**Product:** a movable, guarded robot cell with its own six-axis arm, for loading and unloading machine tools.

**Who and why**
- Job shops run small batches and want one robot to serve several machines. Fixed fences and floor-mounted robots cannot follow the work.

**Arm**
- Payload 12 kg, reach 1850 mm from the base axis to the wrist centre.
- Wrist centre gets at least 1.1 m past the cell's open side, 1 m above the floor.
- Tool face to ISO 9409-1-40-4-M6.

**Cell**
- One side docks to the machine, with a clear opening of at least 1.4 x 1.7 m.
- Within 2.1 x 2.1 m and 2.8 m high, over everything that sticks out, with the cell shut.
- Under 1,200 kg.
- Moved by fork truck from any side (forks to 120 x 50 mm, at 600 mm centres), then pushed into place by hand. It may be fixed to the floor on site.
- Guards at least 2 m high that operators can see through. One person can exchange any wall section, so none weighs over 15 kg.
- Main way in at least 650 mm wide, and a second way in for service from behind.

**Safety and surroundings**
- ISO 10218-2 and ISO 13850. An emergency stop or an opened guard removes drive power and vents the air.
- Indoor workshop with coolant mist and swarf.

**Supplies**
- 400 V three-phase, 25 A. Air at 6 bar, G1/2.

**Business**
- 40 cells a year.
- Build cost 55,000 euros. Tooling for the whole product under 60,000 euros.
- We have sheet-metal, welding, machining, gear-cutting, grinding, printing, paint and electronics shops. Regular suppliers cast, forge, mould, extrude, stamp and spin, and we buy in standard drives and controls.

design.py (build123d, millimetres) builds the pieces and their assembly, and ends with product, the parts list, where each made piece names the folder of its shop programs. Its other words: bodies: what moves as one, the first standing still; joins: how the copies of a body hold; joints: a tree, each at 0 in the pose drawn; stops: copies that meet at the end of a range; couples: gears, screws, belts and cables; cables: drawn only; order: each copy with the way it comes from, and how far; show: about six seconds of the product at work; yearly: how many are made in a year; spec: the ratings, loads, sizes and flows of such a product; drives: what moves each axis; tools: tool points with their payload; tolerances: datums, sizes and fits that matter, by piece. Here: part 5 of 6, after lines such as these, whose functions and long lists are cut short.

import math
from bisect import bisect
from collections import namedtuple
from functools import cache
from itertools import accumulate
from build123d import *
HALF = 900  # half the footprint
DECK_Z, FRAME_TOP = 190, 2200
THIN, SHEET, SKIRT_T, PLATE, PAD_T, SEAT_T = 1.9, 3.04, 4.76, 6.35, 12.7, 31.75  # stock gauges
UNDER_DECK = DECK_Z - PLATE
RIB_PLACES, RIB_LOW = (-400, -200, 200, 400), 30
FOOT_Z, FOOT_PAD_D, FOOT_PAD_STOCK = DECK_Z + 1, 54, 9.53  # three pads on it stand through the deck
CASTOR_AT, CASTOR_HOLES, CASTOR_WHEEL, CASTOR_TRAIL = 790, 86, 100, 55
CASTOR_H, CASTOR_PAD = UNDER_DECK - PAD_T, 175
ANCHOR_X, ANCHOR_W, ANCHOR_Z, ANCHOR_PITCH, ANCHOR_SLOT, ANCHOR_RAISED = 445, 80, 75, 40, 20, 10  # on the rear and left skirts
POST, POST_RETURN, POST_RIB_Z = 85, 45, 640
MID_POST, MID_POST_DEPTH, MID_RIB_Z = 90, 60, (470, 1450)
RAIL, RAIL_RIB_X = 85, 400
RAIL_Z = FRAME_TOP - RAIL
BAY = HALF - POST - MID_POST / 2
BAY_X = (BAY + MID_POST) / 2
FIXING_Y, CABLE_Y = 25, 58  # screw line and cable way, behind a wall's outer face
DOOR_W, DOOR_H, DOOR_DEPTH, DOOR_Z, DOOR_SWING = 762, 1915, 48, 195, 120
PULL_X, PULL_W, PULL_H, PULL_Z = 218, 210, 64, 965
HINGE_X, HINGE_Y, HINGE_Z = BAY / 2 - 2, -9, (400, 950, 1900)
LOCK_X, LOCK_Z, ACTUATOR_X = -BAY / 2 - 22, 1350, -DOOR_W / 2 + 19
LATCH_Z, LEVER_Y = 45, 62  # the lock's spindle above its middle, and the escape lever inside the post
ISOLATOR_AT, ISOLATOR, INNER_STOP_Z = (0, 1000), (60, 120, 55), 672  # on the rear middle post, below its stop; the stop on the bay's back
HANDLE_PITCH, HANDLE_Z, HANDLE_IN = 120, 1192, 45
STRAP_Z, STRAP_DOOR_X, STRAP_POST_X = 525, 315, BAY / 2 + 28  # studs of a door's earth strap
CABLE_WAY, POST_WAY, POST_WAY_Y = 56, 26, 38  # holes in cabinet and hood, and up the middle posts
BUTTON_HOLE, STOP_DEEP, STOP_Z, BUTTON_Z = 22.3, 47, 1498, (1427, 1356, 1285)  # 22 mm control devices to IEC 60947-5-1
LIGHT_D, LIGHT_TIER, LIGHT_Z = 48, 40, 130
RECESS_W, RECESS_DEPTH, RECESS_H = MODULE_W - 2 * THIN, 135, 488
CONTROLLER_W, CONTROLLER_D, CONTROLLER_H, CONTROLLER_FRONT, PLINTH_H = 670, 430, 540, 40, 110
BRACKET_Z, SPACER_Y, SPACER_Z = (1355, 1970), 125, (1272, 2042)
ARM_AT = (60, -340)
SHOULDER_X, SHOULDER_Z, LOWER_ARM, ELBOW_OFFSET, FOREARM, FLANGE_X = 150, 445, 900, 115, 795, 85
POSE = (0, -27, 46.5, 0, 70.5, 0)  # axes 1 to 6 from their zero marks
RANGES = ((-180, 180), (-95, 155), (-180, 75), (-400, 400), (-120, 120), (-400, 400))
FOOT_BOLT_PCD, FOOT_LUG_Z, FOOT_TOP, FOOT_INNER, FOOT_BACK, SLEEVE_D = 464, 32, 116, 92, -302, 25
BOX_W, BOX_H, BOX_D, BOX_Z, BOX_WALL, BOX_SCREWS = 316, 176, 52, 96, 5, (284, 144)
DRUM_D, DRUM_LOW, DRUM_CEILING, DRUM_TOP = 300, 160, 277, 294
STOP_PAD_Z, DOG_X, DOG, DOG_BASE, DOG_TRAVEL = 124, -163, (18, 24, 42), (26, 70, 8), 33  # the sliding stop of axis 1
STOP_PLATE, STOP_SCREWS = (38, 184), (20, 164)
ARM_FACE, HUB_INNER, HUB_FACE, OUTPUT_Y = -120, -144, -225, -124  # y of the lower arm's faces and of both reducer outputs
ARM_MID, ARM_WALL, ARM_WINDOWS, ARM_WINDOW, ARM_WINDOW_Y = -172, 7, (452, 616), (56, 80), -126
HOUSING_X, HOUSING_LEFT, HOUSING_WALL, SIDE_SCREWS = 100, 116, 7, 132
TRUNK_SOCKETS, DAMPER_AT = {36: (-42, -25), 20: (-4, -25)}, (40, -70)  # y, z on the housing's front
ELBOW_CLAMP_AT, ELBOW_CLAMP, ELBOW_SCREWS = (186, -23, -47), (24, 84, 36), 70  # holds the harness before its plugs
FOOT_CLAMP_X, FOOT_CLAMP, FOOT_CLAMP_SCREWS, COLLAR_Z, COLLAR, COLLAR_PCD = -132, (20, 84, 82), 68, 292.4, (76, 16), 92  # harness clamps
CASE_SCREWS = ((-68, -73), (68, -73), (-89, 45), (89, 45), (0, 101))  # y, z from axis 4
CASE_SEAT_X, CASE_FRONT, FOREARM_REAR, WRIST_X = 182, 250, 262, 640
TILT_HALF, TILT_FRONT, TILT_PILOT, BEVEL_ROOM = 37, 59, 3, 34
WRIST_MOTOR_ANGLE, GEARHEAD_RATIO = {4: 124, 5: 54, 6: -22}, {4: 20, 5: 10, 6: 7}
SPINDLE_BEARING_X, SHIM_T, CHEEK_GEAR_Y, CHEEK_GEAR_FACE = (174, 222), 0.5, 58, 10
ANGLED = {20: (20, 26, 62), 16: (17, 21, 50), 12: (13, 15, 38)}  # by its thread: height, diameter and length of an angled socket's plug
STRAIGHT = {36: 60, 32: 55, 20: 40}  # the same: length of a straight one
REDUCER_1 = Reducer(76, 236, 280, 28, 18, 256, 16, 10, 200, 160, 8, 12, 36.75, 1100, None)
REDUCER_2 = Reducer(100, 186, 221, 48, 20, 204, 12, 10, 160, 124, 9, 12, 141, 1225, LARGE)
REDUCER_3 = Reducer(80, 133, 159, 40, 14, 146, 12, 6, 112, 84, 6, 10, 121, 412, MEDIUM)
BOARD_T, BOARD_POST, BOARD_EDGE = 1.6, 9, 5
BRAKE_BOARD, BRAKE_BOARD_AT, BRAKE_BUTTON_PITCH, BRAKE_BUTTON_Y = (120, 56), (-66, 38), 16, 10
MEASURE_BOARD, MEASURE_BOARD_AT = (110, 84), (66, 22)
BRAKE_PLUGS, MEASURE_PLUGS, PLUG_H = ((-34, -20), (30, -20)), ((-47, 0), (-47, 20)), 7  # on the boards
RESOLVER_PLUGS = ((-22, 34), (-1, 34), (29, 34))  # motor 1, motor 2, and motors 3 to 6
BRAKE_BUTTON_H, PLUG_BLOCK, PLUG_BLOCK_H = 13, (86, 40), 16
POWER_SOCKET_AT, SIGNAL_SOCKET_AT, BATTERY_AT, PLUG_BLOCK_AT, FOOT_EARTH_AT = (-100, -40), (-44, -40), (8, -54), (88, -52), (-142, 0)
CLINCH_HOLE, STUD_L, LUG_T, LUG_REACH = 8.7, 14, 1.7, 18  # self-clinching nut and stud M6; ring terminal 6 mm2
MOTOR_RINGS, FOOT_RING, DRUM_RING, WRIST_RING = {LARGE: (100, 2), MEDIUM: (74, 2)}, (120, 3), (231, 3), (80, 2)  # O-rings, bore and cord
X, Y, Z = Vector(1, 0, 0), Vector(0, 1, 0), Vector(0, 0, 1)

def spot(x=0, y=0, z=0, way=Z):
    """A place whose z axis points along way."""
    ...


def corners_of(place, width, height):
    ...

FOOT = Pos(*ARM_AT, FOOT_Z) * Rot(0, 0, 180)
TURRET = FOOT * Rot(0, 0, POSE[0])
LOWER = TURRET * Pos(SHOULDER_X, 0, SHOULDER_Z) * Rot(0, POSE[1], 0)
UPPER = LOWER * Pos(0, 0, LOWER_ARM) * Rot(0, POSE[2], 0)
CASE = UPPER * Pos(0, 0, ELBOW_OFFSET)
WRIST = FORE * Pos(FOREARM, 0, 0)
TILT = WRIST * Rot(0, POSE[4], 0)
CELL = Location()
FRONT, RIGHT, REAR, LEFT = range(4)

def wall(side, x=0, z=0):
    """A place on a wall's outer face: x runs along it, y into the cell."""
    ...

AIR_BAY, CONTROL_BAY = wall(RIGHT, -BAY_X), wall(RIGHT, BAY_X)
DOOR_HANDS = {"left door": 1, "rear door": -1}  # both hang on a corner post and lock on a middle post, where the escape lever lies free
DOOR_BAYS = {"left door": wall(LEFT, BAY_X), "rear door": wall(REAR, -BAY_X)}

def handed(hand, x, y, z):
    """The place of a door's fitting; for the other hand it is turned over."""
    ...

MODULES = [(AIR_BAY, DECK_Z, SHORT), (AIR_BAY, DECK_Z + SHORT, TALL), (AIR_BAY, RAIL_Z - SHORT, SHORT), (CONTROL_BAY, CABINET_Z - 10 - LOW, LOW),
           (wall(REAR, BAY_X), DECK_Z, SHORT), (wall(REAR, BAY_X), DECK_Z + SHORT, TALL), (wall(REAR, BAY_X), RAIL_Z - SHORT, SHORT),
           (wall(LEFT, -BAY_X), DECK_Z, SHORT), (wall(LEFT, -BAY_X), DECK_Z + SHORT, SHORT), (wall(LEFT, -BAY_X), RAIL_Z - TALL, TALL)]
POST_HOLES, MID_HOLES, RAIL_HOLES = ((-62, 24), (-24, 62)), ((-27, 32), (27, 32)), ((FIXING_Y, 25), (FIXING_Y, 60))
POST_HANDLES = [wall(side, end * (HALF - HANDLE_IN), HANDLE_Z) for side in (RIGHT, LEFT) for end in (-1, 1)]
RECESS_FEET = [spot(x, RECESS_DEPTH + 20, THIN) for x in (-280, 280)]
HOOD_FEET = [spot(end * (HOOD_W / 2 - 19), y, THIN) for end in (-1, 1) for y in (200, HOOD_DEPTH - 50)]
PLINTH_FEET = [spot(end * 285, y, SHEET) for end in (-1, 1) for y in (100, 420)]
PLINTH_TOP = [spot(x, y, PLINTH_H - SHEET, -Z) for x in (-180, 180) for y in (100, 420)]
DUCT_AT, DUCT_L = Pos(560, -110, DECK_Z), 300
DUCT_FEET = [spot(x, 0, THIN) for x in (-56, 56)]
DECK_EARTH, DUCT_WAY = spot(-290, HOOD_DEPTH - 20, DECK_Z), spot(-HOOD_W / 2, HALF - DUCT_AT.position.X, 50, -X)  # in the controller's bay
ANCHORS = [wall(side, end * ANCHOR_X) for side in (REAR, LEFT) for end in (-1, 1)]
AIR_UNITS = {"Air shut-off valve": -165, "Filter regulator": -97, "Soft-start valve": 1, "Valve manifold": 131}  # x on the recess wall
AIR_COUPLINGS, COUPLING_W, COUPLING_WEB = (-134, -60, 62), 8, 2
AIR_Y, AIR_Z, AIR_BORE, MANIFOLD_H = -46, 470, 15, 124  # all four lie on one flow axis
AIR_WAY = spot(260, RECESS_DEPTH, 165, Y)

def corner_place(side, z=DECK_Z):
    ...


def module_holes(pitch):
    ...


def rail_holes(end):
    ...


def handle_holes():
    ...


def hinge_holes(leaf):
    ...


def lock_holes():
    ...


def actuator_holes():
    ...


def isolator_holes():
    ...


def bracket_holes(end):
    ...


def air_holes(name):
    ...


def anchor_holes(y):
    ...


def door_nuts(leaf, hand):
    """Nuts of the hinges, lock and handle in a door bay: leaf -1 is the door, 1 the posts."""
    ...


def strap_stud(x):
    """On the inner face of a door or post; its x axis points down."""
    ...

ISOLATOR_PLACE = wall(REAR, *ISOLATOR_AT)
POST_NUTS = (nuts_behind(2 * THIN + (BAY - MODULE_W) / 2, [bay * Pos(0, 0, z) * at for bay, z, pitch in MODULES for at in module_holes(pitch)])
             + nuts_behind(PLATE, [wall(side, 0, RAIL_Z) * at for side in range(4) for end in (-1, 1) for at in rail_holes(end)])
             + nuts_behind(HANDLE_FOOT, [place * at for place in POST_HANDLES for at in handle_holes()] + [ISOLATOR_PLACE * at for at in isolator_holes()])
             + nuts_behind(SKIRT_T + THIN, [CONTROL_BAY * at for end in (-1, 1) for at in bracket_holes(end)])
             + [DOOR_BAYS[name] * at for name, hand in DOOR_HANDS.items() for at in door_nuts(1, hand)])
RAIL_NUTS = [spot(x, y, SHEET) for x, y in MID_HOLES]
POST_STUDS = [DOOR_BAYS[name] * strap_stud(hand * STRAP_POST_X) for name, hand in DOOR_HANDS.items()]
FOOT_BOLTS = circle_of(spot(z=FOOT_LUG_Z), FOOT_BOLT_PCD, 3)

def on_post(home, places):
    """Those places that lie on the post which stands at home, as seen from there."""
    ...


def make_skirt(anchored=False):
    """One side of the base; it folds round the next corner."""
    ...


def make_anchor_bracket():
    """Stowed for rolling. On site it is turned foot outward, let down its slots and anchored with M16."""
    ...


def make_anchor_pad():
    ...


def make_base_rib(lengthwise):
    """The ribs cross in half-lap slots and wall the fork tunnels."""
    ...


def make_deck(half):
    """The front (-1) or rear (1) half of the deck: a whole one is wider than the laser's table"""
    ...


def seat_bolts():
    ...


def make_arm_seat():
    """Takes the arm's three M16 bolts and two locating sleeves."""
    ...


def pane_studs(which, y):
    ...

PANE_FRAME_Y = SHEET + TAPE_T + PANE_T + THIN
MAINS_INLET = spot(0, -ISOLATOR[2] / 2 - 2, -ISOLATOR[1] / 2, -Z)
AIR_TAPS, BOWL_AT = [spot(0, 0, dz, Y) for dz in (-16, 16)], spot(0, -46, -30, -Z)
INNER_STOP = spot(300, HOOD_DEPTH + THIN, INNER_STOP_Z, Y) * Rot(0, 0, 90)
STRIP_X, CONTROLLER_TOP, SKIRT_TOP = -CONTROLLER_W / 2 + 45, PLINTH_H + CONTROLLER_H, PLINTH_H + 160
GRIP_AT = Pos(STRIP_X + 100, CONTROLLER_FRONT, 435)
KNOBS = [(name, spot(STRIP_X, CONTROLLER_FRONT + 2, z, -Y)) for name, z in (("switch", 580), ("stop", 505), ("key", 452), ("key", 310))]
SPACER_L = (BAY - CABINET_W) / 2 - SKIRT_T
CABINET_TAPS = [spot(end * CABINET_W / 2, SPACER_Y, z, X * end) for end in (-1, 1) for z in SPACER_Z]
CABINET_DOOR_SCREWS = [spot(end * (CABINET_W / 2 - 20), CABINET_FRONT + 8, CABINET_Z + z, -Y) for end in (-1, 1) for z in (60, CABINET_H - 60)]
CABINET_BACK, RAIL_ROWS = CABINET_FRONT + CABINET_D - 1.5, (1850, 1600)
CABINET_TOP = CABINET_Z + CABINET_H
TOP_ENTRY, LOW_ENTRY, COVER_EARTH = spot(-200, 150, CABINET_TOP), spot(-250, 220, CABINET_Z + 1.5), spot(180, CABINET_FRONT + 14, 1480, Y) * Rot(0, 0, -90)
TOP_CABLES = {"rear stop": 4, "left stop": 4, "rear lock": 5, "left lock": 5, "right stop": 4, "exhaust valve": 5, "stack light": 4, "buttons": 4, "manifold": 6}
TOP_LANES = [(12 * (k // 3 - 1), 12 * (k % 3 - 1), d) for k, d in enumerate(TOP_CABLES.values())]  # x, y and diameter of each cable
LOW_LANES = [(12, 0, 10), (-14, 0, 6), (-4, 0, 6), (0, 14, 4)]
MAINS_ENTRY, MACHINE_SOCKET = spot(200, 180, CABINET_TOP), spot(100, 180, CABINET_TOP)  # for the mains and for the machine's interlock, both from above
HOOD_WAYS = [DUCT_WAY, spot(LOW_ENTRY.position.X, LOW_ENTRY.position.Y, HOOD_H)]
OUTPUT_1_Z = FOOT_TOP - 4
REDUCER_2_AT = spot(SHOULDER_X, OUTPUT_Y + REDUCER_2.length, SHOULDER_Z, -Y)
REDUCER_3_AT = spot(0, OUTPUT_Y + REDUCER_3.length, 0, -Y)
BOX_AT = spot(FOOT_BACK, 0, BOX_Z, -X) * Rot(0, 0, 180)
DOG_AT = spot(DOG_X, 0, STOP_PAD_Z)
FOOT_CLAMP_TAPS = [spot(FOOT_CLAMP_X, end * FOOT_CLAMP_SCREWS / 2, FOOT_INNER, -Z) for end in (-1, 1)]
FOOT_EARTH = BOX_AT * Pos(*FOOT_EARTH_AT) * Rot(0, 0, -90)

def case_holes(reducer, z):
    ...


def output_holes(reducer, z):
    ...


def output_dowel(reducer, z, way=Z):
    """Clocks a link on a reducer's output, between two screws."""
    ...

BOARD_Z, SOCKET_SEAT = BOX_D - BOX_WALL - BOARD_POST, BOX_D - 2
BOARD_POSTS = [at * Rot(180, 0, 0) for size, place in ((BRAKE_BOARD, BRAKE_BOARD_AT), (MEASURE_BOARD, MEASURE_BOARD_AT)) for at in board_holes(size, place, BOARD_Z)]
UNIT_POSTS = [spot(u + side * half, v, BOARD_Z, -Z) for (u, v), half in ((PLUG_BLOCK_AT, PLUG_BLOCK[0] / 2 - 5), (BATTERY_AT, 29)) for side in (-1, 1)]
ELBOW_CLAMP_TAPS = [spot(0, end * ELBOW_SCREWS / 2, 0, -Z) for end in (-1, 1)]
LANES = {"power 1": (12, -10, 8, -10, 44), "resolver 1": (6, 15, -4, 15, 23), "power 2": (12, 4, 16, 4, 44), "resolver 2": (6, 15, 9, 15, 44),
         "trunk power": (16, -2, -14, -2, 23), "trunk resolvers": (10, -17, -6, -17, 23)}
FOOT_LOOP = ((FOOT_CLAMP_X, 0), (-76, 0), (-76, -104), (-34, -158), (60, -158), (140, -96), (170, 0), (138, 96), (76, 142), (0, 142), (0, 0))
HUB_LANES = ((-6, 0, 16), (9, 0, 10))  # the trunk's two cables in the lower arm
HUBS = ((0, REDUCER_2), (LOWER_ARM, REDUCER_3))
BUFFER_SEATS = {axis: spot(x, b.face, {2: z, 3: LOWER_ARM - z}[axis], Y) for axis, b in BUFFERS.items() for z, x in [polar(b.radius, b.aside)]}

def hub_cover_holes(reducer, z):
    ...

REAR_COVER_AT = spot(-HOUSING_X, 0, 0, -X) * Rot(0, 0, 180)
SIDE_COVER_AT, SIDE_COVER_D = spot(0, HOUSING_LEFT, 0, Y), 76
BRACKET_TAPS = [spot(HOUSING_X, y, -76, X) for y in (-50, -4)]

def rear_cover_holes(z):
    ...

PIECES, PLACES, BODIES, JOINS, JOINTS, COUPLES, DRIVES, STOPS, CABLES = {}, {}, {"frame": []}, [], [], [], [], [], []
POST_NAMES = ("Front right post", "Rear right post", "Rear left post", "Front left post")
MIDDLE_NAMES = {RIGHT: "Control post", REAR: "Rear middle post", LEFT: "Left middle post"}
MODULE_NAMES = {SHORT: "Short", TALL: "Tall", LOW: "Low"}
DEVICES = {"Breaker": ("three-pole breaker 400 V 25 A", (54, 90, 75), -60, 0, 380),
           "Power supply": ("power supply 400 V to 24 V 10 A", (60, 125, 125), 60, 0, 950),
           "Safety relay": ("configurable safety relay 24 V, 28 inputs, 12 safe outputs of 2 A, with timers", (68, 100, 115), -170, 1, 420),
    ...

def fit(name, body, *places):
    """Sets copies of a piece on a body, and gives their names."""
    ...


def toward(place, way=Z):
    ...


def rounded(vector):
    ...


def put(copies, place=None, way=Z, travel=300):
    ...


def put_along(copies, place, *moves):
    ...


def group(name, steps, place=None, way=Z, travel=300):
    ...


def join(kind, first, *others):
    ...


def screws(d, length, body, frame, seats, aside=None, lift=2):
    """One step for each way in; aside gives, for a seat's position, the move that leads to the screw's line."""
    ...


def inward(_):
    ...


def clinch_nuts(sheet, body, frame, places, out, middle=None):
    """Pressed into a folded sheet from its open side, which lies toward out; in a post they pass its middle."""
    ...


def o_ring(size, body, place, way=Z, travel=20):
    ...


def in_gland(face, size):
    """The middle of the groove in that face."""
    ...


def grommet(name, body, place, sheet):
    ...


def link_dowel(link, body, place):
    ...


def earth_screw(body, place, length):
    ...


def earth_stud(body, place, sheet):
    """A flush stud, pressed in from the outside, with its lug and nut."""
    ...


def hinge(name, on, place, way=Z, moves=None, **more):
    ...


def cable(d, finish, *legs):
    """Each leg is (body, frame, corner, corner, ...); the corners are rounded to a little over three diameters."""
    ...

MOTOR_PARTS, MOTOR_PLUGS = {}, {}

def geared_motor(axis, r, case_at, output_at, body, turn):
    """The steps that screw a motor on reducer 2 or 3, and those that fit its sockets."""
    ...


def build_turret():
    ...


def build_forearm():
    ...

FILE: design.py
def build_upper_arm():
    housing, r = fit("Arm housing", "arm housing", UPPER), REDUCER_3
    rear, side, clamp = UPPER * REAR_COVER_AT, UPPER * SIDE_COVER_AT, UPPER * Pos(ELBOW_CLAMP_AT)
    drive, plugs = geared_motor(3, r, UPPER * REDUCER_3_AT, LOWER * Pos(0, 0, LOWER_ARM) * REDUCER_3_AT, "arm housing", -90)
    sockets = [fit(f"Socket M{d}", "arm housing", UPPER * spot(HOUSING_X, *at, X))[0] for d, at in TRUNK_SOCKETS.items()]
    return (put(housing) + group("drive 3", drive + plugs, UPPER, -Y, 320) + screws(6, 25, "arm housing", UPPER * REDUCER_3_AT, case_holes(r, r.flange_z + r.flange_t))
            + put(sockets, UPPER, X, 20) + put(fit("Damper", "arm housing", UPPER * spot(HOUSING_X, *DAMPER_AT, X)), UPPER, X, 20)
            + put(fit("Harness bracket", "arm housing", UPPER), UPPER, X, 80) + screws(6, 16, "arm housing", UPPER, [at * Pos(0, 0, SKIRT_T) for at in BRACKET_TAPS])
            + put(fit("Elbow clamp", "arm housing", clamp), UPPER, Z, 40) + screws(6, 16, "arm housing", clamp, [at * Pos(0, 0, SKIRT_T) for at in ELBOW_CLAMP_TAPS])
            + group("forearm", build_forearm(), UPPER, X, 320) + screws(8, 100, "arm housing", CASE, [spot(CASE_SEAT_X, *at, X) for at in CASE_SCREWS], lambda at: Vector(0, at.Y, at.Z), 75)
            + put(fit("Rear cover", "arm housing", rear), rear, Z, 40) + screws(6, 25, "arm housing", rear, rear_cover_holes(14))
            + put(fit("Side cover", "arm housing", side), side, Z, 80) + screws(6, 25, "arm housing", side, corners_of(spot(z=14), SIDE_SCREWS, SIDE_SCREWS)))


def build_connector_box():
    place = FOOT * BOX_AT
    box, membrane = fit("Connector box", "frame", place), fit("Button membrane", "frame", place * Pos(BRAKE_BOARD_AT[0], BRAKE_BOARD_AT[1] + BRAKE_BUTTON_Y, BOX_D))
    battery = fit("Battery", "frame", place * spot(*BATTERY_AT, BOARD_Z, -Z))
    join("glue", box, membrane)
    boards = fit("Brake board", "frame", place * Pos(*BRAKE_BOARD_AT, BOARD_Z - BOARD_T)) + fit("Measurement board", "frame", place * spot(*MEASURE_BOARD_AT, BOARD_Z, -Z))
    sockets = fit("Socket M36", "frame", place * Pos(*POWER_SOCKET_AT, SOCKET_SEAT)) + fit("Socket M20", "frame", place * Pos(*SIGNAL_SOCKET_AT, SOCKET_SEAT))
    return (put(box) + put(sockets, place, Z, 20) + put(membrane, place, Z, 10) + put(battery, place, -Z, 60) + put(boards, place, -Z, 60)
            + screws(3, 8, "frame", place, [at * Pos(0, 0, BOARD_T) for at in BOARD_POSTS])
            + put(fit("Plug block", "frame", place * spot(*PLUG_BLOCK_AT, BOARD_Z, -Z)), place, -Z, 60) + screws(3, 22, "frame", place, [at * Pos(0, 0, PLUG_BLOCK_H) for at in UNIT_POSTS]))


def build_foot():
    foot, tube, clamp = fit("Foot", "frame", FOOT), fit("Cable tube", "frame", FOOT * Pos(0, 0, OUTPUT_1_Z)), FOOT * spot(FOOT_CLAMP_X, 0, FOOT_INNER, -Z)
    bush, place = fit("Tube bush", "frame", FOOT * Pos(0, 0, OUTPUT_1_Z - 18)), FOOT * DOG_AT
    dog, plate = fit("Stop dog", "stop dog", place * Pos(0, 0, -DOG_BASE[2] - 0.2)), fit("Stop plate", "frame", place)
    join("press", tube, foot, bush)
    JOINTS.append({"name": "stop dog", "type": "slide", "on": "frame", "moves": "stop dog", "at": rounded(place.position), "axis": rounded(toward(place, Y)), "range": [-DOG_TRAVEL, DOG_TRAVEL]})
    STOPS.extend({"joint": "stop dog", "at": end * DOG_TRAVEL, "between": dog + plate} for end in (-1, 1))
    return (put(foot) + put(tube, FOOT, Z, 40) + put(bush, FOOT, -Z, 110) + o_ring(FOOT_RING, "frame", in_gland(FOOT * Pos(0, 0, OUTPUT_1_Z), FOOT_RING), Z, 200)
            + link_dowel(foot, "frame", FOOT * spot(z=OUTPUT_1_Z, way=-Z) * output_dowel(REDUCER_1, 0, -Z)) + earth_screw("frame", FOOT * FOOT_EARTH, 10)
            + put(dog, FOOT, Z, 90) + put(plate, FOOT, Z, 90) + screws(8, 20, "frame", place, corners_of(spot(z=PAD_T - 7), *STOP_SCREWS))
            + put(fit("Foot clamp", "frame", clamp), clamp, Z, 100) + screws(6, 20, "frame", FOOT, [at * Pos(0, 0, 10) for at in FOOT_CLAMP_TAPS], lift=75))


def build_lower_arm():
    arm, plates = fit("Lower arm", "lower arm", LOWER), fit("Window plate", "lower arm", *[LOWER * Pos(0, 0, z) for z in ARM_WINDOWS])
    join("glue", arm, plates)
    steps = put(arm) + put(plates, LOWER, Y, 20)
    for name, at, (z, reducer) in zip(("Shoulder", "Elbow"), BUFFER_SEATS.values(), HUBS):
        pin, sleeve = (fit(f"{name} buffer {part}", "lower arm", LOWER * at) for part in ("pin", "sleeve"))
        join("press", pin, arm, sleeve)
        steps += put(pin, LOWER, Y, 40) + put(sleeve, LOWER, Y, 50) + link_dowel(arm, "lower arm", LOWER * spot(0, OUTPUT_Y, z, -Y) * output_dowel(reducer, 0, -Z))
    return steps


def build_arm():
    r = REDUCER_2
    shoulder, sockets = geared_motor(2, r, TURRET * REDUCER_2_AT, LOWER * Pos(-SHOULDER_X, 0, -SHOULDER_Z) * REDUCER_2_AT, "turret", 90)
    hub_screws = lambda z, reducer: screws(reducer.out_screw, 40, "lower arm", LOWER * spot(0, HUB_INNER, z, -Y), output_holes(reducer, 0))
    steps = (build_foot() + group("turret", build_turret(), FOOT, Z, 220) + screws(12, 40, "frame", FOOT * spot(z=FOOT_INNER, way=-Z), output_holes(REDUCER_1, 0))
             + group("drive 2", shoulder, TURRET, -Y, 420) + screws(10, 40, "turret", TURRET * REDUCER_2_AT, case_holes(r, r.flange_z + r.flange_t)) + sockets
             + group("lower arm", build_lower_arm(), LOWER, -Y, 150) + hub_screws(*HUBS[0]) + group("upper arm", build_upper_arm(), LOWER, Y, 60) + hub_screws(*HUBS[1]))
    for name, (z, reducer) in zip(("Shoulder hub cover", "Elbow hub cover"), HUBS):
        rim = LOWER * spot(0, HUB_FACE, z, -Y)
        cover = fit(name, "lower arm", rim)
        steps += put(cover, rim, Z, 20) + screws(5, 12, "lower arm", rim, hub_cover_holes(reducer, SHEET)) + grommet("Hub grommet", "lower arm", rim * Pos(0, 0, SHEET), cover)
    return steps + group("connector box", build_connector_box(), FOOT, -X, 60) + screws(6, 50, "frame", FOOT * BOX_AT, corners_of(spot(z=BOX_D - 12), *BOX_SCREWS))


def build_base():
    along, cross = fit("Lengthwise rib", "frame", *[Pos(0, y) for y in RIB_PLACES]), fit("Cross rib", "frame", *[Pos(x, 0) * Rot(0, 0, 90) for x in RIB_PLACES])
    plate = fit("Arm seat", "frame", Pos(0, ARM_AT[1], UNDER_DECK - SEAT_T))
    rests = fit("Foot pad", "frame", *[Pos(0, ARM_AT[1], UNDER_DECK - SEAT_T) * at for at in seat_bolts()])
    skirts = fit("Skirt", "frame", wall(FRONT), wall(RIGHT)) + fit("Anchor skirt", "frame", wall(REAR), wall(LEFT))
    backing = fit("Anchor pad", "frame", *[at * spot(0, SKIRT_T, ANCHOR_Z, Y) for at in ANCHORS])
    decks = fit("Front deck", "frame", CELL), fit("Rear deck", "frame", CELL)
    corners = corners_of(CELL, 2 * CASTOR_AT, 2 * CASTOR_AT)
    pads = fit("Castor pad", "frame", *[corner_place(side, CASTOR_H) for side in range(4)])
    for side in range(4):
        join("weld", [skirts[side]], [skirts[side - 1], pads[side - 1], pads[side]], backing[2 * side - 4:2 * side - 2] if side >= REAR else [])
    for rib in along:
        join("weld", [rib], cross, [skirts[RIGHT], skirts[LEFT]])
    for rib in cross:
        join("weld", [rib], [skirts[FRONT], skirts[REAR]])
    join("weld", plate, cross[1:3], rests)
    join("weld", decks[0], skirts[:2], skirts[3:], along[:2], cross, [pads[FRONT], pads[LEFT]], decks[1])
    join("weld", decks[1], skirts[1:], along[2:], cross, [pads[RIGHT], pads[REAR]])
    steps = put(along) + put(cross, CELL, Z, 200) + put(plate, CELL, Z, 60) + put(rests, CELL, Z, 20)
    steps += [step for side in range(4) for step in put([skirts[side]], wall(side), -Y, 120)]
    steps += put(backing, CELL, Z, 200) + put(decks[0], CELL, Z, 20) + put(decks[1], CELL, Z, 20) + put(pads, CELL, -Z, 200)
    for at in ANCHORS:
        steps += put(fit("Anchor bracket", "frame", at), at, -Y, 80) + put(fit("Washer", "frame", *[at * hole for hole in anchor_holes(-PLATE)]), at, -Y, 10)
        steps += screws(10, 25, "frame", at, anchor_holes(-PLATE - 2))
    for k, at in enumerate(corners, 1):
        axle = at * spot(0, -CASTOR_TRAIL, CASTOR_WHEEL / 2, X)
        steps += put(fit("Castor plate", "frame", at) + fit("Castor fork", f"castor {k}", at) + fit("Castor wheel", f"castor wheel {k}", axle), CELL, -Z, 200)
        steps += screws(10, 20, "frame", at, corners_of(spot(z=CASTOR_H - 8, way=-Z), CASTOR_HOLES, CASTOR_HOLES))
        hinge(f"castor {k}", "frame", at * Pos(0, 0, CASTOR_H - 20))
        hinge(f"castor wheel {k}", f"castor {k}", axle)
    return steps


def emergency_stop(place, panel=SHEET):
    return (put(fit("Stop body", "frame", place) + fit("Stop head", "frame", place), place, Z, 40) + put(fit("Stop nut", "frame", place * Pos(0, 0, 2 - panel)), place, -Z, 200)
            + put(fit("Stop contacts", "frame", place), place, -Z, 200))


def post_fittings(post, place, out, middle):
    return clinch_nuts(post, "frame", place, on_post(place, POST_NUTS), out, middle) + [step for at in on_post(place, POST_STUDS) for step in earth_stud("frame", place * at, post)]


def post_bush(sheet, place, z):
    bush = fit("Post bush", "frame", place * Pos(0, POST_WAY_Y, z))
    join("press", sheet, bush)
    return put_along(bush, place, Z * 14, Y * 80)


def build_frame():
    steps = []
    for side, name in enumerate(POST_NAMES):
        place = corner_place(side)
        post, plates = fit(name, "frame", place), fit("Post plate", "frame", *[place * Pos(0, 0, z) for z in (POST_RIB_Z, 0, FRAME_TOP - DECK_Z - PLATE)])
        join("weld", post, plates)
        steps += group(name, put(post) + put(plates[:1], CELL, -Z, 700) + put(plates[1:2], CELL, -Z, 20) + put(plates[2:], CELL, Z, 20)
                       + post_fittings(post, place, Vector(-60, 60), (-POST / 2, POST / 2)), CELL, Z, 50)
        steps += screws(8, 25, "frame", place, [spot(x, y, PLATE) for x, y in POST_HOLES], lambda at: Vector(at.Y, at.X) * -2)
    for side, name in MIDDLE_NAMES.items():
        place = wall(side, 0, DECK_Z)
        post, plates = fit(name, "frame", place), fit("Middle plate", "frame", *[place * Pos(0, 0, z) for z in (0, *MID_RIB_Z, RAIL_Z - DECK_Z - PLATE)])
        join("weld", post, plates)
        fittings = post_fittings(post, place, Y * 50, (0, MID_POST_DEPTH / 2)) + (post_bush(plates[2:3], place, MID_RIB_Z[1] + PLATE) if side == REAR else [])
        steps += group(name, put(post) + put(plates, place, Y, 70) + fittings, place, -Y, 100)
        steps += screws(6, 14, "frame", place, [spot(x, y, PLATE) for x, y in MID_HOLES], inward)
    for side in range(4):
        place = wall(side, 0, RAIL_Z)
        rail, plates = fit("Top rail", "frame", place), fit("Rail plate", "frame", *[place * spot(x, way=X) for x in (POST - HALF, -RAIL_RIB_X, RAIL_RIB_X - PLATE, HALF - POST - PLATE)])
        join("weld", rail, plates)
        steps += group(f"rail {side + 1}", put(rail) + put(plates, place, Y, 100) + clinch_nuts(rail, "frame", place, RAIL_NUTS, Y * 70), CELL, Z, 100)
        steps += screws(6, 14, "frame", place, rail_holes(-1) + rail_holes(1), inward)
        steps += screws(6, 14, "frame", place, [spot(x, y, -PLATE, -Z) for x, y in MID_HOLES] if side in MIDDLE_NAMES else [], inward)
        steps += post_bush(rail, place, SHEET) if side == REAR else []
    for side in MIDDLE_NAMES:
        steps += emergency_stop(wall(side, 0, STOP_Z) * spot(way=-Y))
    for z, lens in zip(BUTTON_Z, ("Red lens", "Blue lens", "Green lens")):
        place = wall(RIGHT, 0, z) * spot(way=-Y)
        steps += put(fit("Button body", "frame", place) + fit(lens, "frame", place), place, Z, 40) + put(fit("Ring nut", "frame", place), place, -Z, 200)
    light = wall(RIGHT, 0, FRAME_TOP) * Pos(0, CABLE_Y)
    tower = fit("Light pole", "frame", light)
    for k, name in enumerate(("Green tier", "Amber tier", "Red tier", "Sounder")):
        tower += fit(name, "frame", light * Pos(0, 0, LIGHT_Z + k * LIGHT_TIER))
    steps += put(tower, CELL, Z, 30) + put_along(fit("Ring nut", "frame", light), light, Z * -20, Y * 200)
    isolator, inlet = fit("Isolator", "frame", ISOLATOR_PLACE), ISOLATOR_PLACE * MAINS_INLET
    handle = fit("Isolator handle", "frame", ISOLATOR_PLACE)
    join("press", isolator, handle)  # it comes fitted, and turns the switch
    steps += put(isolator + handle, ISOLATOR_PLACE, -Y, 20) + screws(6, 16, "frame", ISOLATOR_PLACE, isolator_holes(), lift=50) + put(fit("Socket M32", "frame", inlet), inlet, Z, 20)
    for place in POST_HANDLES:
        steps += put(fit("Handle", "frame", place), place, -Y, 20) + screws(6, 16, "frame", place, handle_holes())
    return steps


def build_walls():
    steps = []
    for k, (place, z, pitch) in enumerate(MODULES):
        at, size = place * Pos(0, 0, z), MODULE_NAMES[pitch]
        module = fit(f"{size} module", "frame", at)
        if k:
            tape, pane = fit(f"{size} tape", "frame", at), fit(f"{size} pane", "frame", at)
            join("glue", tape, module, pane)
            steps += group(f"module {k}", put(module) + put(tape, at, Y, 50) + put(pane, at, Y, 50) + put(fit(f"{size} glazing frame", "frame", at), at, Y, 50), at, -Y, 100)
            steps += screws(6, 12, "frame", at, module_holes(pitch), inward)
        else:  # the air bay's module has no pane; it slides over the recess, and its screws go in through the opening
            steps += put(module, at, -Y, 100) + screws(6, 12, "frame", at, module_holes(pitch), lambda at: Y * -100, 70)
    return steps


def device_at(name):
    _, _, x, row, _ = DEVICES[name]
    return x, CABINET_BACK, RAIL_ROWS[row]

def build_services():
    bay = CONTROL_BAY * Pos(0, 0, DECK_Z)
    hood, back = fit("Bay hood", "frame", bay), fit("Bay back", "frame", bay)
    join("weld", hood, back)
    panel, knobs = fit("Controller strip", "frame", bay), [fit(f"Controller {name}", "frame", bay * at)[0] for name, at in KNOBS]
    case, grip = fit("Controller", "frame", bay), fit("Controller grip", "frame", bay * GRIP_AT)
    controller = case + panel + grip + knobs
    join("press", case, panel, grip)  # these and the knobs come fitted, by the controller's own screws and ring nuts
    join("press", panel, knobs)
    pendant = fit("Teach pendant", "frame", bay * Pos(0, 260))
    join("rests", pendant, ["Rear deck-1"])
    steps = (earth_screw("frame", CONTROL_BAY * DECK_EARTH, 8)
             + group("controller", put(fit("Plinth", "frame", bay)) + put(controller, bay, Z, 30) + screws(6, 12, "frame", bay, PLINTH_TOP), bay, -Y, 500) + screws(6, 10, "frame", bay, PLINTH_FEET)
             + put(pendant, bay, -Y, 400)
             + group("bay hood", put(hood) + put(back, bay, Y, 20) + emergency_stop(bay * INNER_STOP, THIN)
                     + [step for at in HOOD_WAYS for step in grommet("Hood grommet", "frame", bay * at, hood)], bay, Y, 640)
             + screws(6, 8, "frame", bay, HOOD_FEET))
    for end in (-1, 1):
        steps += put(fit("Cabinet bracket", "frame", CONTROL_BAY * spot(end * BAY / 2 - (end > 0) * SKIRT_T, way=X)), CONTROL_BAY, X * -end, 50)
        steps += put(fit("Cabinet filler", "frame", CONTROL_BAY * Pos(0, 0, sum(BRACKET_Z) / 2) * Rot(0, 90 - 90 * end, 0)), CONTROL_BAY, X * -end, 50)
        steps += screws(6, 14, "frame", CONTROL_BAY, bracket_holes(end), lambda at: Y * -100)
    box, devices = fit("Cabinet", "frame", CONTROL_BAY), [fit(name, "frame", CONTROL_BAY * Pos(device_at(name)))[0] for name in DEVICES]
    door = put(fit("Cabinet door", "frame", CONTROL_BAY)) + earth_screw("frame", CONTROL_BAY * COVER_EARTH, 10)
    join("clamp", box, devices)  # each has its own spring clip for the rail
    steps += (group("cabinet", put(box) + [step for device in devices for step in put([device], CONTROL_BAY, -Y, 260)]
                    + put(fit("Socket M20", "frame", CONTROL_BAY * MACHINE_SOCKET), CELL, Z, 20)
                    + grommet("Mains grommet", "frame", CONTROL_BAY * MAINS_ENTRY, box)
                    + grommet("Top cable entry", "frame", CONTROL_BAY * TOP_ENTRY, box) + grommet("Lower cable entry", "frame", CONTROL_BAY * LOW_ENTRY, box)
                    + group("cabinet door", door, CONTROL_BAY, -Y, 20) + screws(6, 20, "frame", CONTROL_BAY, CABINET_DOOR_SCREWS), CONTROL_BAY, Y, 300)
              + put(fit("Cabinet spacer", "frame", *[CONTROL_BAY * at for at in CABINET_TAPS]), CONTROL_BAY, Y, 200)
              + screws(10, 100, "frame", CONTROL_BAY, [at * Pos(0, 0, SPACER_L + SKIRT_T) for at in CABINET_TAPS]))
    return steps + put(fit("Cable duct", "frame", DUCT_AT), CELL, Z, 50) + screws(6, 8, "frame", DUCT_AT, DUCT_FEET)


def build_air_recess():
    air = AIR_BAY * Pos(0, 0, DECK_Z)
    niche = fit("Air recess", "frame", air)
    recess = put(niche) + grommet("Recess grommet", "frame", air * AIR_WAY, niche)
    for name, x in AIR_UNITS.items():
        at = AIR_BAY * Pos(x, RECESS_DEPTH - THIN, AIR_Z)
        parts = fit(name, "frame", at)
        if name == "Air shut-off valve":
            parts += fit("Shut-off knob", "frame", at)
            join("press", parts, parts[1:])  # it comes fitted, and turns the valve's spindle
        if name == "Filter regulator":
            parts += fit("Filter bowl", "frame", at * BOWL_AT)
        recess += put(parts, at, -Y, 180) + screws(6, 12, "frame", air, air_holes(name))
    for x, pair in zip(AIR_COUPLINGS, zip(AIR_UNITS, list(AIR_UNITS)[1:])):
        at = AIR_BAY * Pos(x, RECESS_DEPTH - THIN, AIR_Z)
        coupling = fit("Air coupling", "frame", at)
        for name in pair:
            join("clamp", [f"{name}-1"], coupling)
        recess += put(coupling, at, -Y, 180)
    return group("air recess", recess, air, Y, 200) + screws(6, 8, "frame", air, RECESS_FEET)


def build_door(name, bay):
    at, hand = bay * Pos(0, 0, DOOR_Z), DOOR_HANDS[name]
    door, frame, sign = fit("Door pan" if hand > 0 else "Rear door pan", name, at), fit("Door frame", name, at), fit("Door sign", name, at)
    join("weld", door, frame)
    join("glue", door, sign)
    steps = (put(door) + clinch_nuts(door, name, bay, door_nuts(-1, hand), Y * 60) + earth_stud(name, bay * strap_stud(hand * STRAP_DOOR_X), door)
             + put(frame, at, Y, 20) + put_along(sign, at, Y * 20, Z * -60, Y * 60))
    for k, which in enumerate(("Lower", "Upper")):
        tape, pane, studs = fit(f"{which} door tape", name, at), fit(f"{which} door pane", name, at), fit("Pane stud", name, *[at * stud for stud in pane_studs(k, 0)])
        join("glue", tape, door, pane)
        join("press", door, studs)
        steps += (put(studs, at, -Y, 30) + put(tape, at, Y, 70) + put(pane, at, Y, 70) + put(fit(f"{which} pane frame", name, at), at, Y, 70)
                  + put(fit("Lock nut", name, *[at * stud for stud in pane_studs(k, PANE_FRAME_Y)]), at, Y, 50))
    for x in (-PULL_X, PULL_X):
        place = at * Pos(x, DOOR_DEPTH + THIN, PULL_Z)
        dish = fit("Pull dish", name, place)
        join("clamp", frame, dish)  # by its own clips
        steps += put(dish + fit("Pull grip", name, place), at, Y, 40)
    pins = [bay * handed(hand, HINGE_X, HINGE_Y, z) for z in HINGE_Z]
    lock_at, actuator_at, handle_at = (bay * handed(hand, x, 0, z) for x, z in ((LOCK_X, LOCK_Z), (ACTUATOR_X, LOCK_Z), (ACTUATOR_X, HANDLE_Z)))
    fixed, moving = fit("Hinge fixed leaf", "frame", *pins), fit("Hinge moving leaf", name, *pins)
    lock, actuator = fit("Guard lock", "frame", lock_at), fit("Lock actuator", name, actuator_at)
    for pair in zip(fixed, moving):
        steps += put(list(pair), bay, -Y, 20)
    steps += (screws(6, 14, name, CELL, [pin * hole for pin in pins for hole in hinge_holes(-1)])
              + put(fit("Handle", name, handle_at), bay, -Y, 20) + screws(6, 16, name, handle_at, handle_holes()))
    bolt, spindle = f"{name} bolt", lock_at * Pos(0, 0, LATCH_Z)
    latch, lever = fit("Lock latch", bolt, spindle), fit("Escape lever", bolt, spindle)
    join("press", latch, lever)
    hinge(bolt, "frame", spindle * Pos(0, -18), Y, range=[0, 90], holds_by=latch + lock)
    hinge(name, "frame", pins[1], range=[0, DOOR_SWING], after={bolt: 90}, holds_by=actuator + latch)
    STOPS.extend([{"joint": name, "at": 0, "between": actuator + lock}, {"joint": name, "at": DOOR_SWING, "between": door + fixed[1:2]}])
    return (put(lock + latch, bay, -Y, 90) + screws(6, 35, "frame", lock_at, lock_holes()) + put_along(lever, lock_at, Y * 11, X * 80) + group(name, steps, bay, -Y, 120)
            + screws(6, 14, "frame", CELL, [pin * hole for pin in pins for hole in hinge_holes(1)])
            + put_along(actuator, actuator_at, Y * -0.05, X * 50, Y * -40) + screws(6, 16, name, actuator_at, actuator_holes()))


LINKS = ("frame", "turret", "lower arm", "arm housing", "forearm", "wrist", "flange")
AXES = ((FOOT * Pos(0, 0, DRUM_LOW), Z), (LOWER * Pos(0, OUTPUT_Y + 40), Y), (UPPER * Pos(0, OUTPUT_Y + 30), Y), (CASE * Pos(SPINDLE_BEARING_X[1], 0), X), (WRIST, Y), (TILT * Pos(TILT_FRONT + 6, 0), X))
# The ranges are the arm's own. It reaches past every wall, so in the cell the controller's safety zones end them sooner
for k, ((place, way), (low, high)) in enumerate(zip(AXES, RANGES)):
    hinge(f"axis {k + 1}", LINKS[k], place, way, LINKS[k + 1], range=[low - POSE[k], high - POSE[k]])
# Past its range, axis 1 is stopped by the stop pin and dog, and axes 2 and 3 by the lower arm's buffers on the lugs of turret and arm housing

# The arm's screws are class 12.9 and take medium thread locker, as do those of hinges, locks and castors.
# The spur gears and reducer of axis 1 share an oil bath, ISO VG 150, filled to the level plug at the middle of the teeth. The other gears run in grease.
# The cable tube's seat and flat joints without O-ring or gasket take flange sealant, which isn't drawn
# Keys, dowels, shaft seals, clinch nuts, studs and the two bushes are tight by their standard tolerances, and are drawn line to line
ORDER = (group("base", build_base()) + build_frame() + build_air_recess() + build_walls() + build_services()
         + put(fit("Locating sleeve", "frame", *[FOOT * at * Pos(0, 0, UNDER_DECK - FOOT_Z - FOOT_LUG_Z - 8) for at in FOOT_BOLTS[1:]]), CELL, Z, 30)
         + group("arm", build_arm(), CELL, Z, 2100) + screws(16, 70, "frame", FOOT, FOOT_BOLTS, lambda at: Vector(at.X, at.Y), 10)
         + [step for name, bay in DOOR_BAYS.items() for step in build_door(name, bay)])

# At the joint: the motor's torque x ratio x efficiency, or the limit of the last gear stage if that is lower. N m rated and peak, degrees a second
# Motor 6 turns with axis 4 as well as with axis 5
for axis, (rated, peak, speed) in enumerate(((1100, 2750, 175), (1225, 3060, 175), (400, 1030, 175), (55, 140, 360), (45, 100, 360), (20, 45, 500)), 1):
    DRIVES.append({"joint": f"axis {axis}", "by": MOTOR_PARTS[axis][0], "rated": rated, "peak": peak, "speed": speed, "brake": True, **({"with": f"axis {axis - 1}"} if axis > 4 else {})})


# ================================================================ cables
# Rails
#   3 x 400 V, 25 A: mains plug, lockable isolator on the rear middle post, breaker, controller (6 kVA); behind the breaker also the 4 A breaker of the 24 V supply.
#   The controller stays fed after a stop: its own two contactors cut the drives and the brakes' release.
#   Earth: inlet, earth terminal and through its rail the cabinet; from there the cabinet's door, the deck and the controller; through the floor power cable
#   the arm's foot and, in the harness, each motor. Posts, rails and modules are bonded through masked screw seats, and each door has a strap.
#   560 V bus in the controller: six servo drives, 25 A peak for axes 1 and 2, 12 A for axis 3, 4 A for axes 4 to 6.
#   24 V, 10 A, from the cabinet's supply, through the fuse block: safety relay, PLC, network switch, buttons, stack light.
#   24 V from the safety relay's safe outputs only: both lock solenoids (0.33 A each), both coils of the exhaust valve, and the output module's load supply (0.42 A).
#   24 V, fused at 4 A in the controller: the six brakes (2.6 A). Their coils return on 0 V; RELEASE is this 24 V behind the controller's contactors.
#   Each button on the brake board changes its brake over from RELEASE to the steady 24 V, for as long as it is held.
#   24 V, fused at 0.5 A in the controller: the measurement board, which makes 15 V for the two bridges that excite the resolvers (7 V, 50 mA a resolver), 5 V and 3.3 V.
#   With the mains off, the 7.2 V battery keeps the turn counts.
# Ways
#   Motors 1 to 6: drive, floor power cable, plug block, power cable of the harness, motor socket, orange lead.
#   Brakes 1 to 6: controller, floor power cable, brake board, plug block, power cable of the harness, motor socket, red lead.
#   Resolvers 1 to 6: blue lead, resolver socket, screened cable of the harness, measurement board, floor signal cable, controller.
#   Emergency stops, two channels each: the three on the posts through the safety relay's first circuit, the one in the cell and the pendant's directly,
#   to the controller's emergency stop input.
#   Two guard locks and the socket for the machine that closes the open side, two channels each: through the relay's second circuit to the controller's automatic stop input.
#   With a door open or no machine plugged in, the arm runs only with the mode key at manual, at 250 mm/s, while the pendant's enabling switch is held.
#   Unlocking: the red button, held for 3 s, has the PLC stop the arm and ask the relay. It opens the automatic stop circuit, and 2 s after the controller's contactors
#   report open it feeds each lock's solenoid, over two cores of that lock's cable. The blue button locks again and resets.
#   Air: any emergency stop (the controller reports its own to the relay), an unlocked door or a missing machine drops both channels of the exhaust valve, which vents
#   the manifold, and the output module's load supply. The valve's monitor contacts and pressure switch go back to the relay. The relay uses 22 inputs and 9 safe outputs.
#   The PLC's outputs, 10 of 16: three lit buttons, three tiers, sounder, and the requests for unlocking, reset and air. The output module's, 10 of 16: the manifold's valves.
# Air, 6 bar: G1/2 inlet, shut-off valve, filter regulator, soft-start valve and manifold, joined by three sealed clamps. The outlets wait for the user's gripper and fixtures.
HARNESS, CONTROL, MAINS, EARTH = "#9a9a9a rubber", "#a8a69e rubber", "black rubber", "#a8c030 plastic"
BOX, RIGHT_WALL = FOOT * BOX_AT, wall(RIGHT)


def lug_lead(run):
    """A lug's end, and a point so far along its wire."""
    return (LUG_REACH, 0, 2.8), (LUG_REACH + run, 0, 2.8)


def motor_plug(axis, which, *distances):
    """Points on the line out of a motor's power (0) or resolver (1) plug; the last lies on the plug."""
    d, place = MOTOR_PLUGS[axis][which]
    height, _, length = ANGLED[d]
    return (place, *[(length + distance, 0, height) for distance in (*distances, 0)])


def arm_cables():
    (px, py), top = PLUG_BLOCK_AT, BOARD_Z - PLUG_BLOCK_H
    for d, socket, (u, v), x, low in ((20, 36, POWER_SOCKET_AT, 9, 44), (10, 20, SIGNAL_SOCKET_AT, -11, 54)):  # floor cables
        y, east = ARM_AT[1] + u, DUCT_AT.position.X + x
        cable(d, MAINS, ("frame", BOX, (u, v, SOCKET_SEAT + STRAIGHT[socket])),
              ("frame", CELL, (east, y, FOOT_Z + BOX_Z + v), (east, 135, DECK_Z + low), (east, 135, DECK_Z + PLINTH_H)))
    loop = lambda d, colour, a, b, z: cable(d, colour, ("frame", BOX, a, (*a[:2], z), (*b[:2], z), b))
    inside, plugged = BOX_D - 8, BOARD_Z - BOARD_T - PLUG_H
    brake = [(BRAKE_BOARD_AT[0] + x, BRAKE_BOARD_AT[1] + y, plugged) for x, y in BRAKE_PLUGS]
    measure, resolvers = ([(MEASURE_BOARD_AT[0] + x, MEASURE_BOARD_AT[1] - y, plugged) for x, y in plugs] for plugs in (MEASURE_PLUGS, RESOLVER_PLUGS))
    loop(14, "orange plastic", (POWER_SOCKET_AT[0], POWER_SOCKET_AT[1] - 6, inside), (px - 26, py - 8, top), -34)
    cable(3.5, EARTH, ("frame", FOOT * FOOT_EARTH, *lug_lead(22)), ("frame", BOX, *[(POWER_SOCKET_AT[0] - 12, POWER_SOCKET_AT[1], z) for z in (2.8, inside)]))
    loop(4, "red plastic", (POWER_SOCKET_AT[0], POWER_SOCKET_AT[1] + 8, inside), brake[0], 12)
    loop(5, "red plastic", brake[1], (px - 26, py + 14, top), -4)
    loop(4, "blue plastic", (*SIGNAL_SOCKET_AT, inside), measure[0], 8)
    for side, colour in ((-1, "red plastic"), (1, "black plastic")):  # the battery's two leads
        loop(1.5, colour, (BATTERY_AT[0] + 4 * side, BATTERY_AT[1], top), (measure[1][0], measure[1][1] - 1.25 * side, plugged), 14 + side)

    def harness(name, start, *legs):
        """From the connector box through the foot's clamp, round the loop, up the tube of axis 1 and through the collar."""
        d, x, y, lane, z = LANES[name]
        corners = [Vector(*corner, z) for corner in FOOT_LOOP]
        lefts = [Z.cross(b - a).normalized() for a, b in zip(corners, corners[1:])]
        slack = [corner + (a + b) * (lane / (1 + a.dot(b))) for corner, a, b in zip(corners[1:], lefts, lefts[1:])]
        cable(d, HARNESS, ("frame", BOX, start, (*start[:2], -10)), ("frame", FOOT, (FOOT_CLAMP_X - 36 - lane / 2, lane, z), (FOOT_CLAMP_X, lane, z), *slack, (x, y, z), (x, y, 150)),
              ("turret", TURRET, (x, y, 280), (x, y, legs[0])), *legs[1:])

    harness("power 1", (px - 8, py + 10, top), 345, ("turret", TURRET, (-42, -38, 440)), ("turret", *motor_plug(1, 0, 25)))
    harness("resolver 1", resolvers[1], 335, ("turret", TURRET, (-6, -8, 375), (-48, -64, 440)), ("turret", *motor_plug(1, 1, 25)))
    harness("power 2", (px - 8, py - 8, top), 328, ("turret", TURRET, (-14, 70, 385), (40, 125, 425)), ("turret", *motor_plug(2, 0, 28)))
    harness("resolver 2", resolvers[0], 320, ("turret", TURRET, (6, 70, 345), (-8, 110, 420), (46, 150, 455)), ("turret", *motor_plug(2, 1, 22)))
    for name, start, (d, (y, z)), (x, _, _), out in zip(("trunk power", "trunk resolvers"), ((px + 14, py, top), resolvers[2]), TRUNK_SOCKETS.items(), HUB_LANES, (0, 16)):
        lane = LANES[name][1]
        harness(name, start, 392, ("turret", TURRET, (lane - 4, -150, 310), (62 - out, -292, 308)),
                ("lower arm", LOWER, (x, -292, 0), (x, -180, 0), (x, -180, LOWER_ARM), (x, -292, LOWER_ARM)),
                ("arm housing", UPPER, (256 + out, -292, 68), (256 + out, -125, 68 - out), (256 + out, y, z), (HOUSING_X + STRAIGHT[d], y, z)))
    for which, (y, z) in enumerate(TRUNK_SOCKETS.values()):  # behind the trunk's two sockets, to motors 3 to 6
        corner = lambda axis, run: (UPPER.inverse() * motor_plug(axis, which)[0] * Pos(motor_plug(axis, which, run)[1])).position
        end, spread = corner(3, (29, 19)[which]), (9, 5)[which]
        cable((8, 5)[which], MAINS, ("arm housing", UPPER, (HOUSING_X - 6, y + spread / 2, z - spread), (end.X, y + spread / 2, z - spread), end), ("arm housing", *motor_plug(3, which)))
        for k, axis in enumerate(GEARHEAD_RATIO):
            end, x, way = corner(axis, (20, 17)[which]), (72, 64)[which], (y + spread * (k - 1), z + spread / 2)
            cable((6, 5)[which], MAINS, ("arm housing", UPPER, (HOUSING_X - 6, *way), (x, *way), (x, end.Y, end.Z), end), ("arm housing", *motor_plug(axis, which)))


def cell_cables():
    def terminal(name, dx, side, depth=40):
        """A point on a device's top (1) or underside (-1), in the control bay's coordinates."""
        (x, y, z), (_, height, _) = device_at(name), DEVICES[name][1]
        return x + dx, y - depth, z + side * height / 2

    def link(d, a, b, z, finish=None):
        cable(d, finish or (MAINS if d > 5 else "blue plastic"), ("frame", CONTROL_BAY, a, (*a[:2], z), (*b[:2], z), b))

    upper, lower = RAIL_ROWS
    inlet, machine, feed, (x, z) = MAINS_ENTRY.position, (MACHINE_SOCKET * Pos(0, 0, -6)).position, terminal("Breaker", -12, 1), ISOLATOR_AT
    riser = [(x, 0, z), (x, 46, z), (x, 46, z + 120), (26, 46, LOCK_Z - 80), (26, 46, STOP_Z + 30), (4, POST_WAY_Y, STOP_Z + 115), (4, POST_WAY_Y, RAIL_Z + 50)]  # past lock and stop
    cable(14, MAINS, ("frame", wall(REAR), *riser, (-80, 80, RAIL_Z + 50), (inlet.Y - HALF, 80, RAIL_Z + 50)),
          ("frame", CONTROL_BAY, (inlet.X, inlet.Y, RAIL_Z + 50), (inlet.X, inlet.Y, upper + 170), (*feed[:2], upper + 170), feed))
    link(4, (inlet.X, inlet.Y, CABINET_TOP), terminal("Earth terminal", 8, 1), upper + 110, EARTH)  # the mains cable's earth core, which leaves its sheath below the gland
    link(5, tuple(machine), terminal("Safety relay", 24, 1, 100), lower + 130)
    link(6, terminal("Breaker", -10, -1, 20), terminal("Supply breaker", 0, -1, 20), upper - 95)
    link(6, terminal("Supply breaker", 0, 1), terminal("Power supply", 0, 1), upper + 100)
    link(4, terminal("Power supply", -15, -1), terminal("Fuse block", 8, 1), upper - 130)
    link(4, terminal("Fuse block", -8, 1, 70), terminal("PLC", 30, 1, 70), upper - 165)
    link(4, terminal("Fuse block", -8, -1, 66), terminal("Safety relay", 12, -1, 66), lower - 104)
    link(4, terminal("Fuse block", -8, -1, 20), terminal("Network switch", 10, -1, 20), lower - 80)
    link(4, terminal("PLC", 40, -1), terminal("Network switch", -10, -1), lower - 80)
    link(4, terminal("PLC", -40, -1), terminal("Safety relay", 24, -1), lower - 80)
    link(4, terminal("Output module", 0, -1, 20), terminal("Safety relay", 24, -1, 20), lower - 80)  # its load supply
    foot, (power, safety, network, earth) = DECK_Z + CONTROLLER_TOP, [tuple((LOW_ENTRY * Pos(x, y)).position)[:2] for x, y, _ in LOW_LANES]
    start = terminal("Earth terminal", 10, -1)
    cable(4, EARTH, ("frame", CONTROL_BAY * COVER_EARTH, *lug_lead(120)), ("frame", CONTROL_BAY, (*start[:2], COVER_EARTH.position.Z - 140), start))
    start, lane = terminal("Earth terminal", -10, -1, 20), DECK_EARTH.position.Y
    cable(4, EARTH, ("frame", CONTROL_BAY, start, (*start[:2], lower - 190), (*earth, lower - 190), (*earth, foot + 25), (earth[0], lane, foot + 25)),
          ("frame", CONTROL_BAY * DECK_EARTH, *lug_lead(earth[0] - DECK_EARTH.position.X - LUG_REACH)[::-1]))
    for name, bay in DOOR_BAYS.items():  # the straps hang in a loop
        loop = lambda x: (bay * strap_stud(DOOR_HANDS[name] * x), *lug_lead(30), (LUG_REACH + 30, 0, 70), (LUG_REACH + 160, 0, 70))
        cable(4, EARTH, (name, *loop(STRAP_DOOR_X)), ("frame", loop(STRAP_POST_X)[0], *loop(STRAP_POST_X)[:0:-1]))
    drive = terminal("Breaker", 12, -1)
    cable(10, MAINS, ("frame", CONTROL_BAY, drive, (*drive[:2], upper - 110), (drive[0], 110, upper - 160), (drive[0], 110, lower - 170), (*power, lower - 290), (*power, foot)))
    for name, dx, z, lane in (("Safety relay", -10, lower - 110, safety), ("Network switch", 10, lower - 140, network)):
        start = terminal(name, dx, -1)
        cable(6, CONTROL, ("frame", CONTROL_BAY, start, (*start[:2], z), (*lane, z), (*lane, foot)))

    def from_cabinet(name, device, dx, *legs):
        """From a device out of the cabinet's top into the right top rail, where the lanes lie one over another. The legs are given the lane's height."""
        lane = list(TOP_CABLES).index(name)
        (u, v, d), z = TOP_LANES[lane], RAIL_Z + 16 + 6 * lane
        start, (x, y, _) = terminal(device, dx + u, 1, 40 - v), (TOP_ENTRY * Pos(u, v)).position
        cable(d, CONTROL, ("frame", CONTROL_BAY, start, (*start[:2], lower + 90), (x, y, upper - 80), (x, y, z), (x, CABLE_Y + 10, z)),
              *[(body, frame, *[point if len(point) > 2 else (*point, z) for point in points]) for body, frame, *points in legs])

    def down_post(side, x, y, *more):
        """Round the corners, down a middle post through its plates, and on."""
        corners = [("frame", wall(passed), (HALF - CABLE_Y - 10, CABLE_Y + 10)) for passed in range(RIGHT, side)]
        return *corners, ("frame", wall(side), (x + (60 if side == RIGHT else -60), CABLE_Y + 10), (x, y), (x, y, STOP_Z + 110), *more)

    for name, side, lane in (("right stop", RIGHT, (7, 38)), ("rear stop", REAR, (-7, 34)), ("left stop", LEFT, (-5, 38))):
        from_cabinet(name, "Safety relay", -6, *down_post(side, *lane, (-5, STOP_DEEP - 8, STOP_Z + 50), (-5, STOP_DEEP - 8, STOP_Z + 13)))
    (x, y, z), bay = INNER_STOP.position, CONTROL_BAY * Pos(0, 0, DECK_Z)
    cable(4, CONTROL, ("frame", bay, (x - 13, y - 39, z + 5), (x - 60, y - 39, z + 5), (x - 60, y - 80, z + 5), (x - 60, y - 80, CONTROLLER_TOP)))
    cable(8, MAINS, ("frame", bay, (0, 355, 24), (0, 465, 24), (0, 465, PLINTH_H)))  # the pendant's; its 10 m lie coiled behind it
    for name, side, hand in (("rear lock", REAR, DOOR_HANDS["rear door"]), ("left lock", LEFT, DOOR_HANDS["left door"])):  # eight cores: solenoid, two channels, door shut
        x, beside = hand * (BAY_X + LOCK_X), hand * (BAY_X + LOCK_X + 11)
        from_cabinet(name, "Safety relay", -6, *down_post(side, 6.5 * hand, 42, (beside, 44, STOP_Z + 30), (beside, 44, LOCK_Z + 40), (x, 44, LOCK_Z), (x, 0, LOCK_Z)))
    from_cabinet("buttons", "PLC", -40, *down_post(RIGHT, 0, 31, (20, 26, STOP_Z + 30), (20, 26, STOP_Z - 25), (0, 46, BUTTON_Z[0] + 20), (0, 46, BUTTON_Z[0]), (0, 30, BUTTON_Z[0])))
    for high, low in zip(BUTTON_Z, BUTTON_Z[1:]):
        cable(4, CONTROL, ("frame", RIGHT_WALL, (0, 22, high - 9.5), (0, 22, low + 9.5)))
    from_cabinet("stack light", "PLC", -40, ("frame", RIGHT_WALL, (30, CABLE_Y + 10), (0, CABLE_Y), (0, CABLE_Y, FRAME_TOP - 16)))
    (x, _, z), behind = AIR_WAY.position + Z * DECK_Z, RECESS_DEPTH + 40
    manifold, valve, wall_y = AIR_UNITS["Valve manifold"], AIR_UNITS["Soft-start valve"], RECESS_DEPTH - 24
    for name, device, dx, lane, past, dz, (end, top) in (("manifold", "Output module", -12, (-7, 38), (-20, 40), 4, (manifold + 40, AIR_Z - MANIFOLD_H / 2)),
                                                         ("exhaust valve", "Safety relay", -6, (0, 45), (-20, 50), -4, (valve, AIR_Z - 30))):
        from_cabinet(name, device, dx, *down_post(RIGHT, *lane, (*past, STOP_Z + 30), (*past, 800), (*lane, 720), (*lane, z + dz), (-20, behind, z + dz)),
                     ("frame", AIR_BAY, (x, behind, z + dz), (x, wall_y, z + dz), (end, wall_y, z + dz), (end, wall_y, top)))


arm_cables()
cell_cables()

if __name__ == "__main__":
    assembly = Compound(children=[
        *[at * make_skirt() for at in PLACES["Skirt"]],  # Skirt
        *[at * make_skirt(anchored=True) for at in PLACES["Anchor skirt"]],  # Anchor skirt
        *[at * make_anchor_pad() for at in PLACES["Anchor pad"]],  # Anchor pad
        *[at * make_anchor_bracket() for at in PLACES["Anchor bracket"]],  # Anchor bracket
        *[at * make_base_rib(True) for at in PLACES["Lengthwise rib"]],  # Lengthwise rib
        *[at * make_base_rib(False) for at in PLACES["Cross rib"]],  # Cross rib
        *[at * make_deck(-1) for at in PLACES["Front deck"]],  # Front deck
        *[at * make_deck(1) for at in PLACES["Rear deck"]],  # Rear deck
        *[at * make_arm_seat() for at in PLACES["Arm seat"]],  # Arm seat
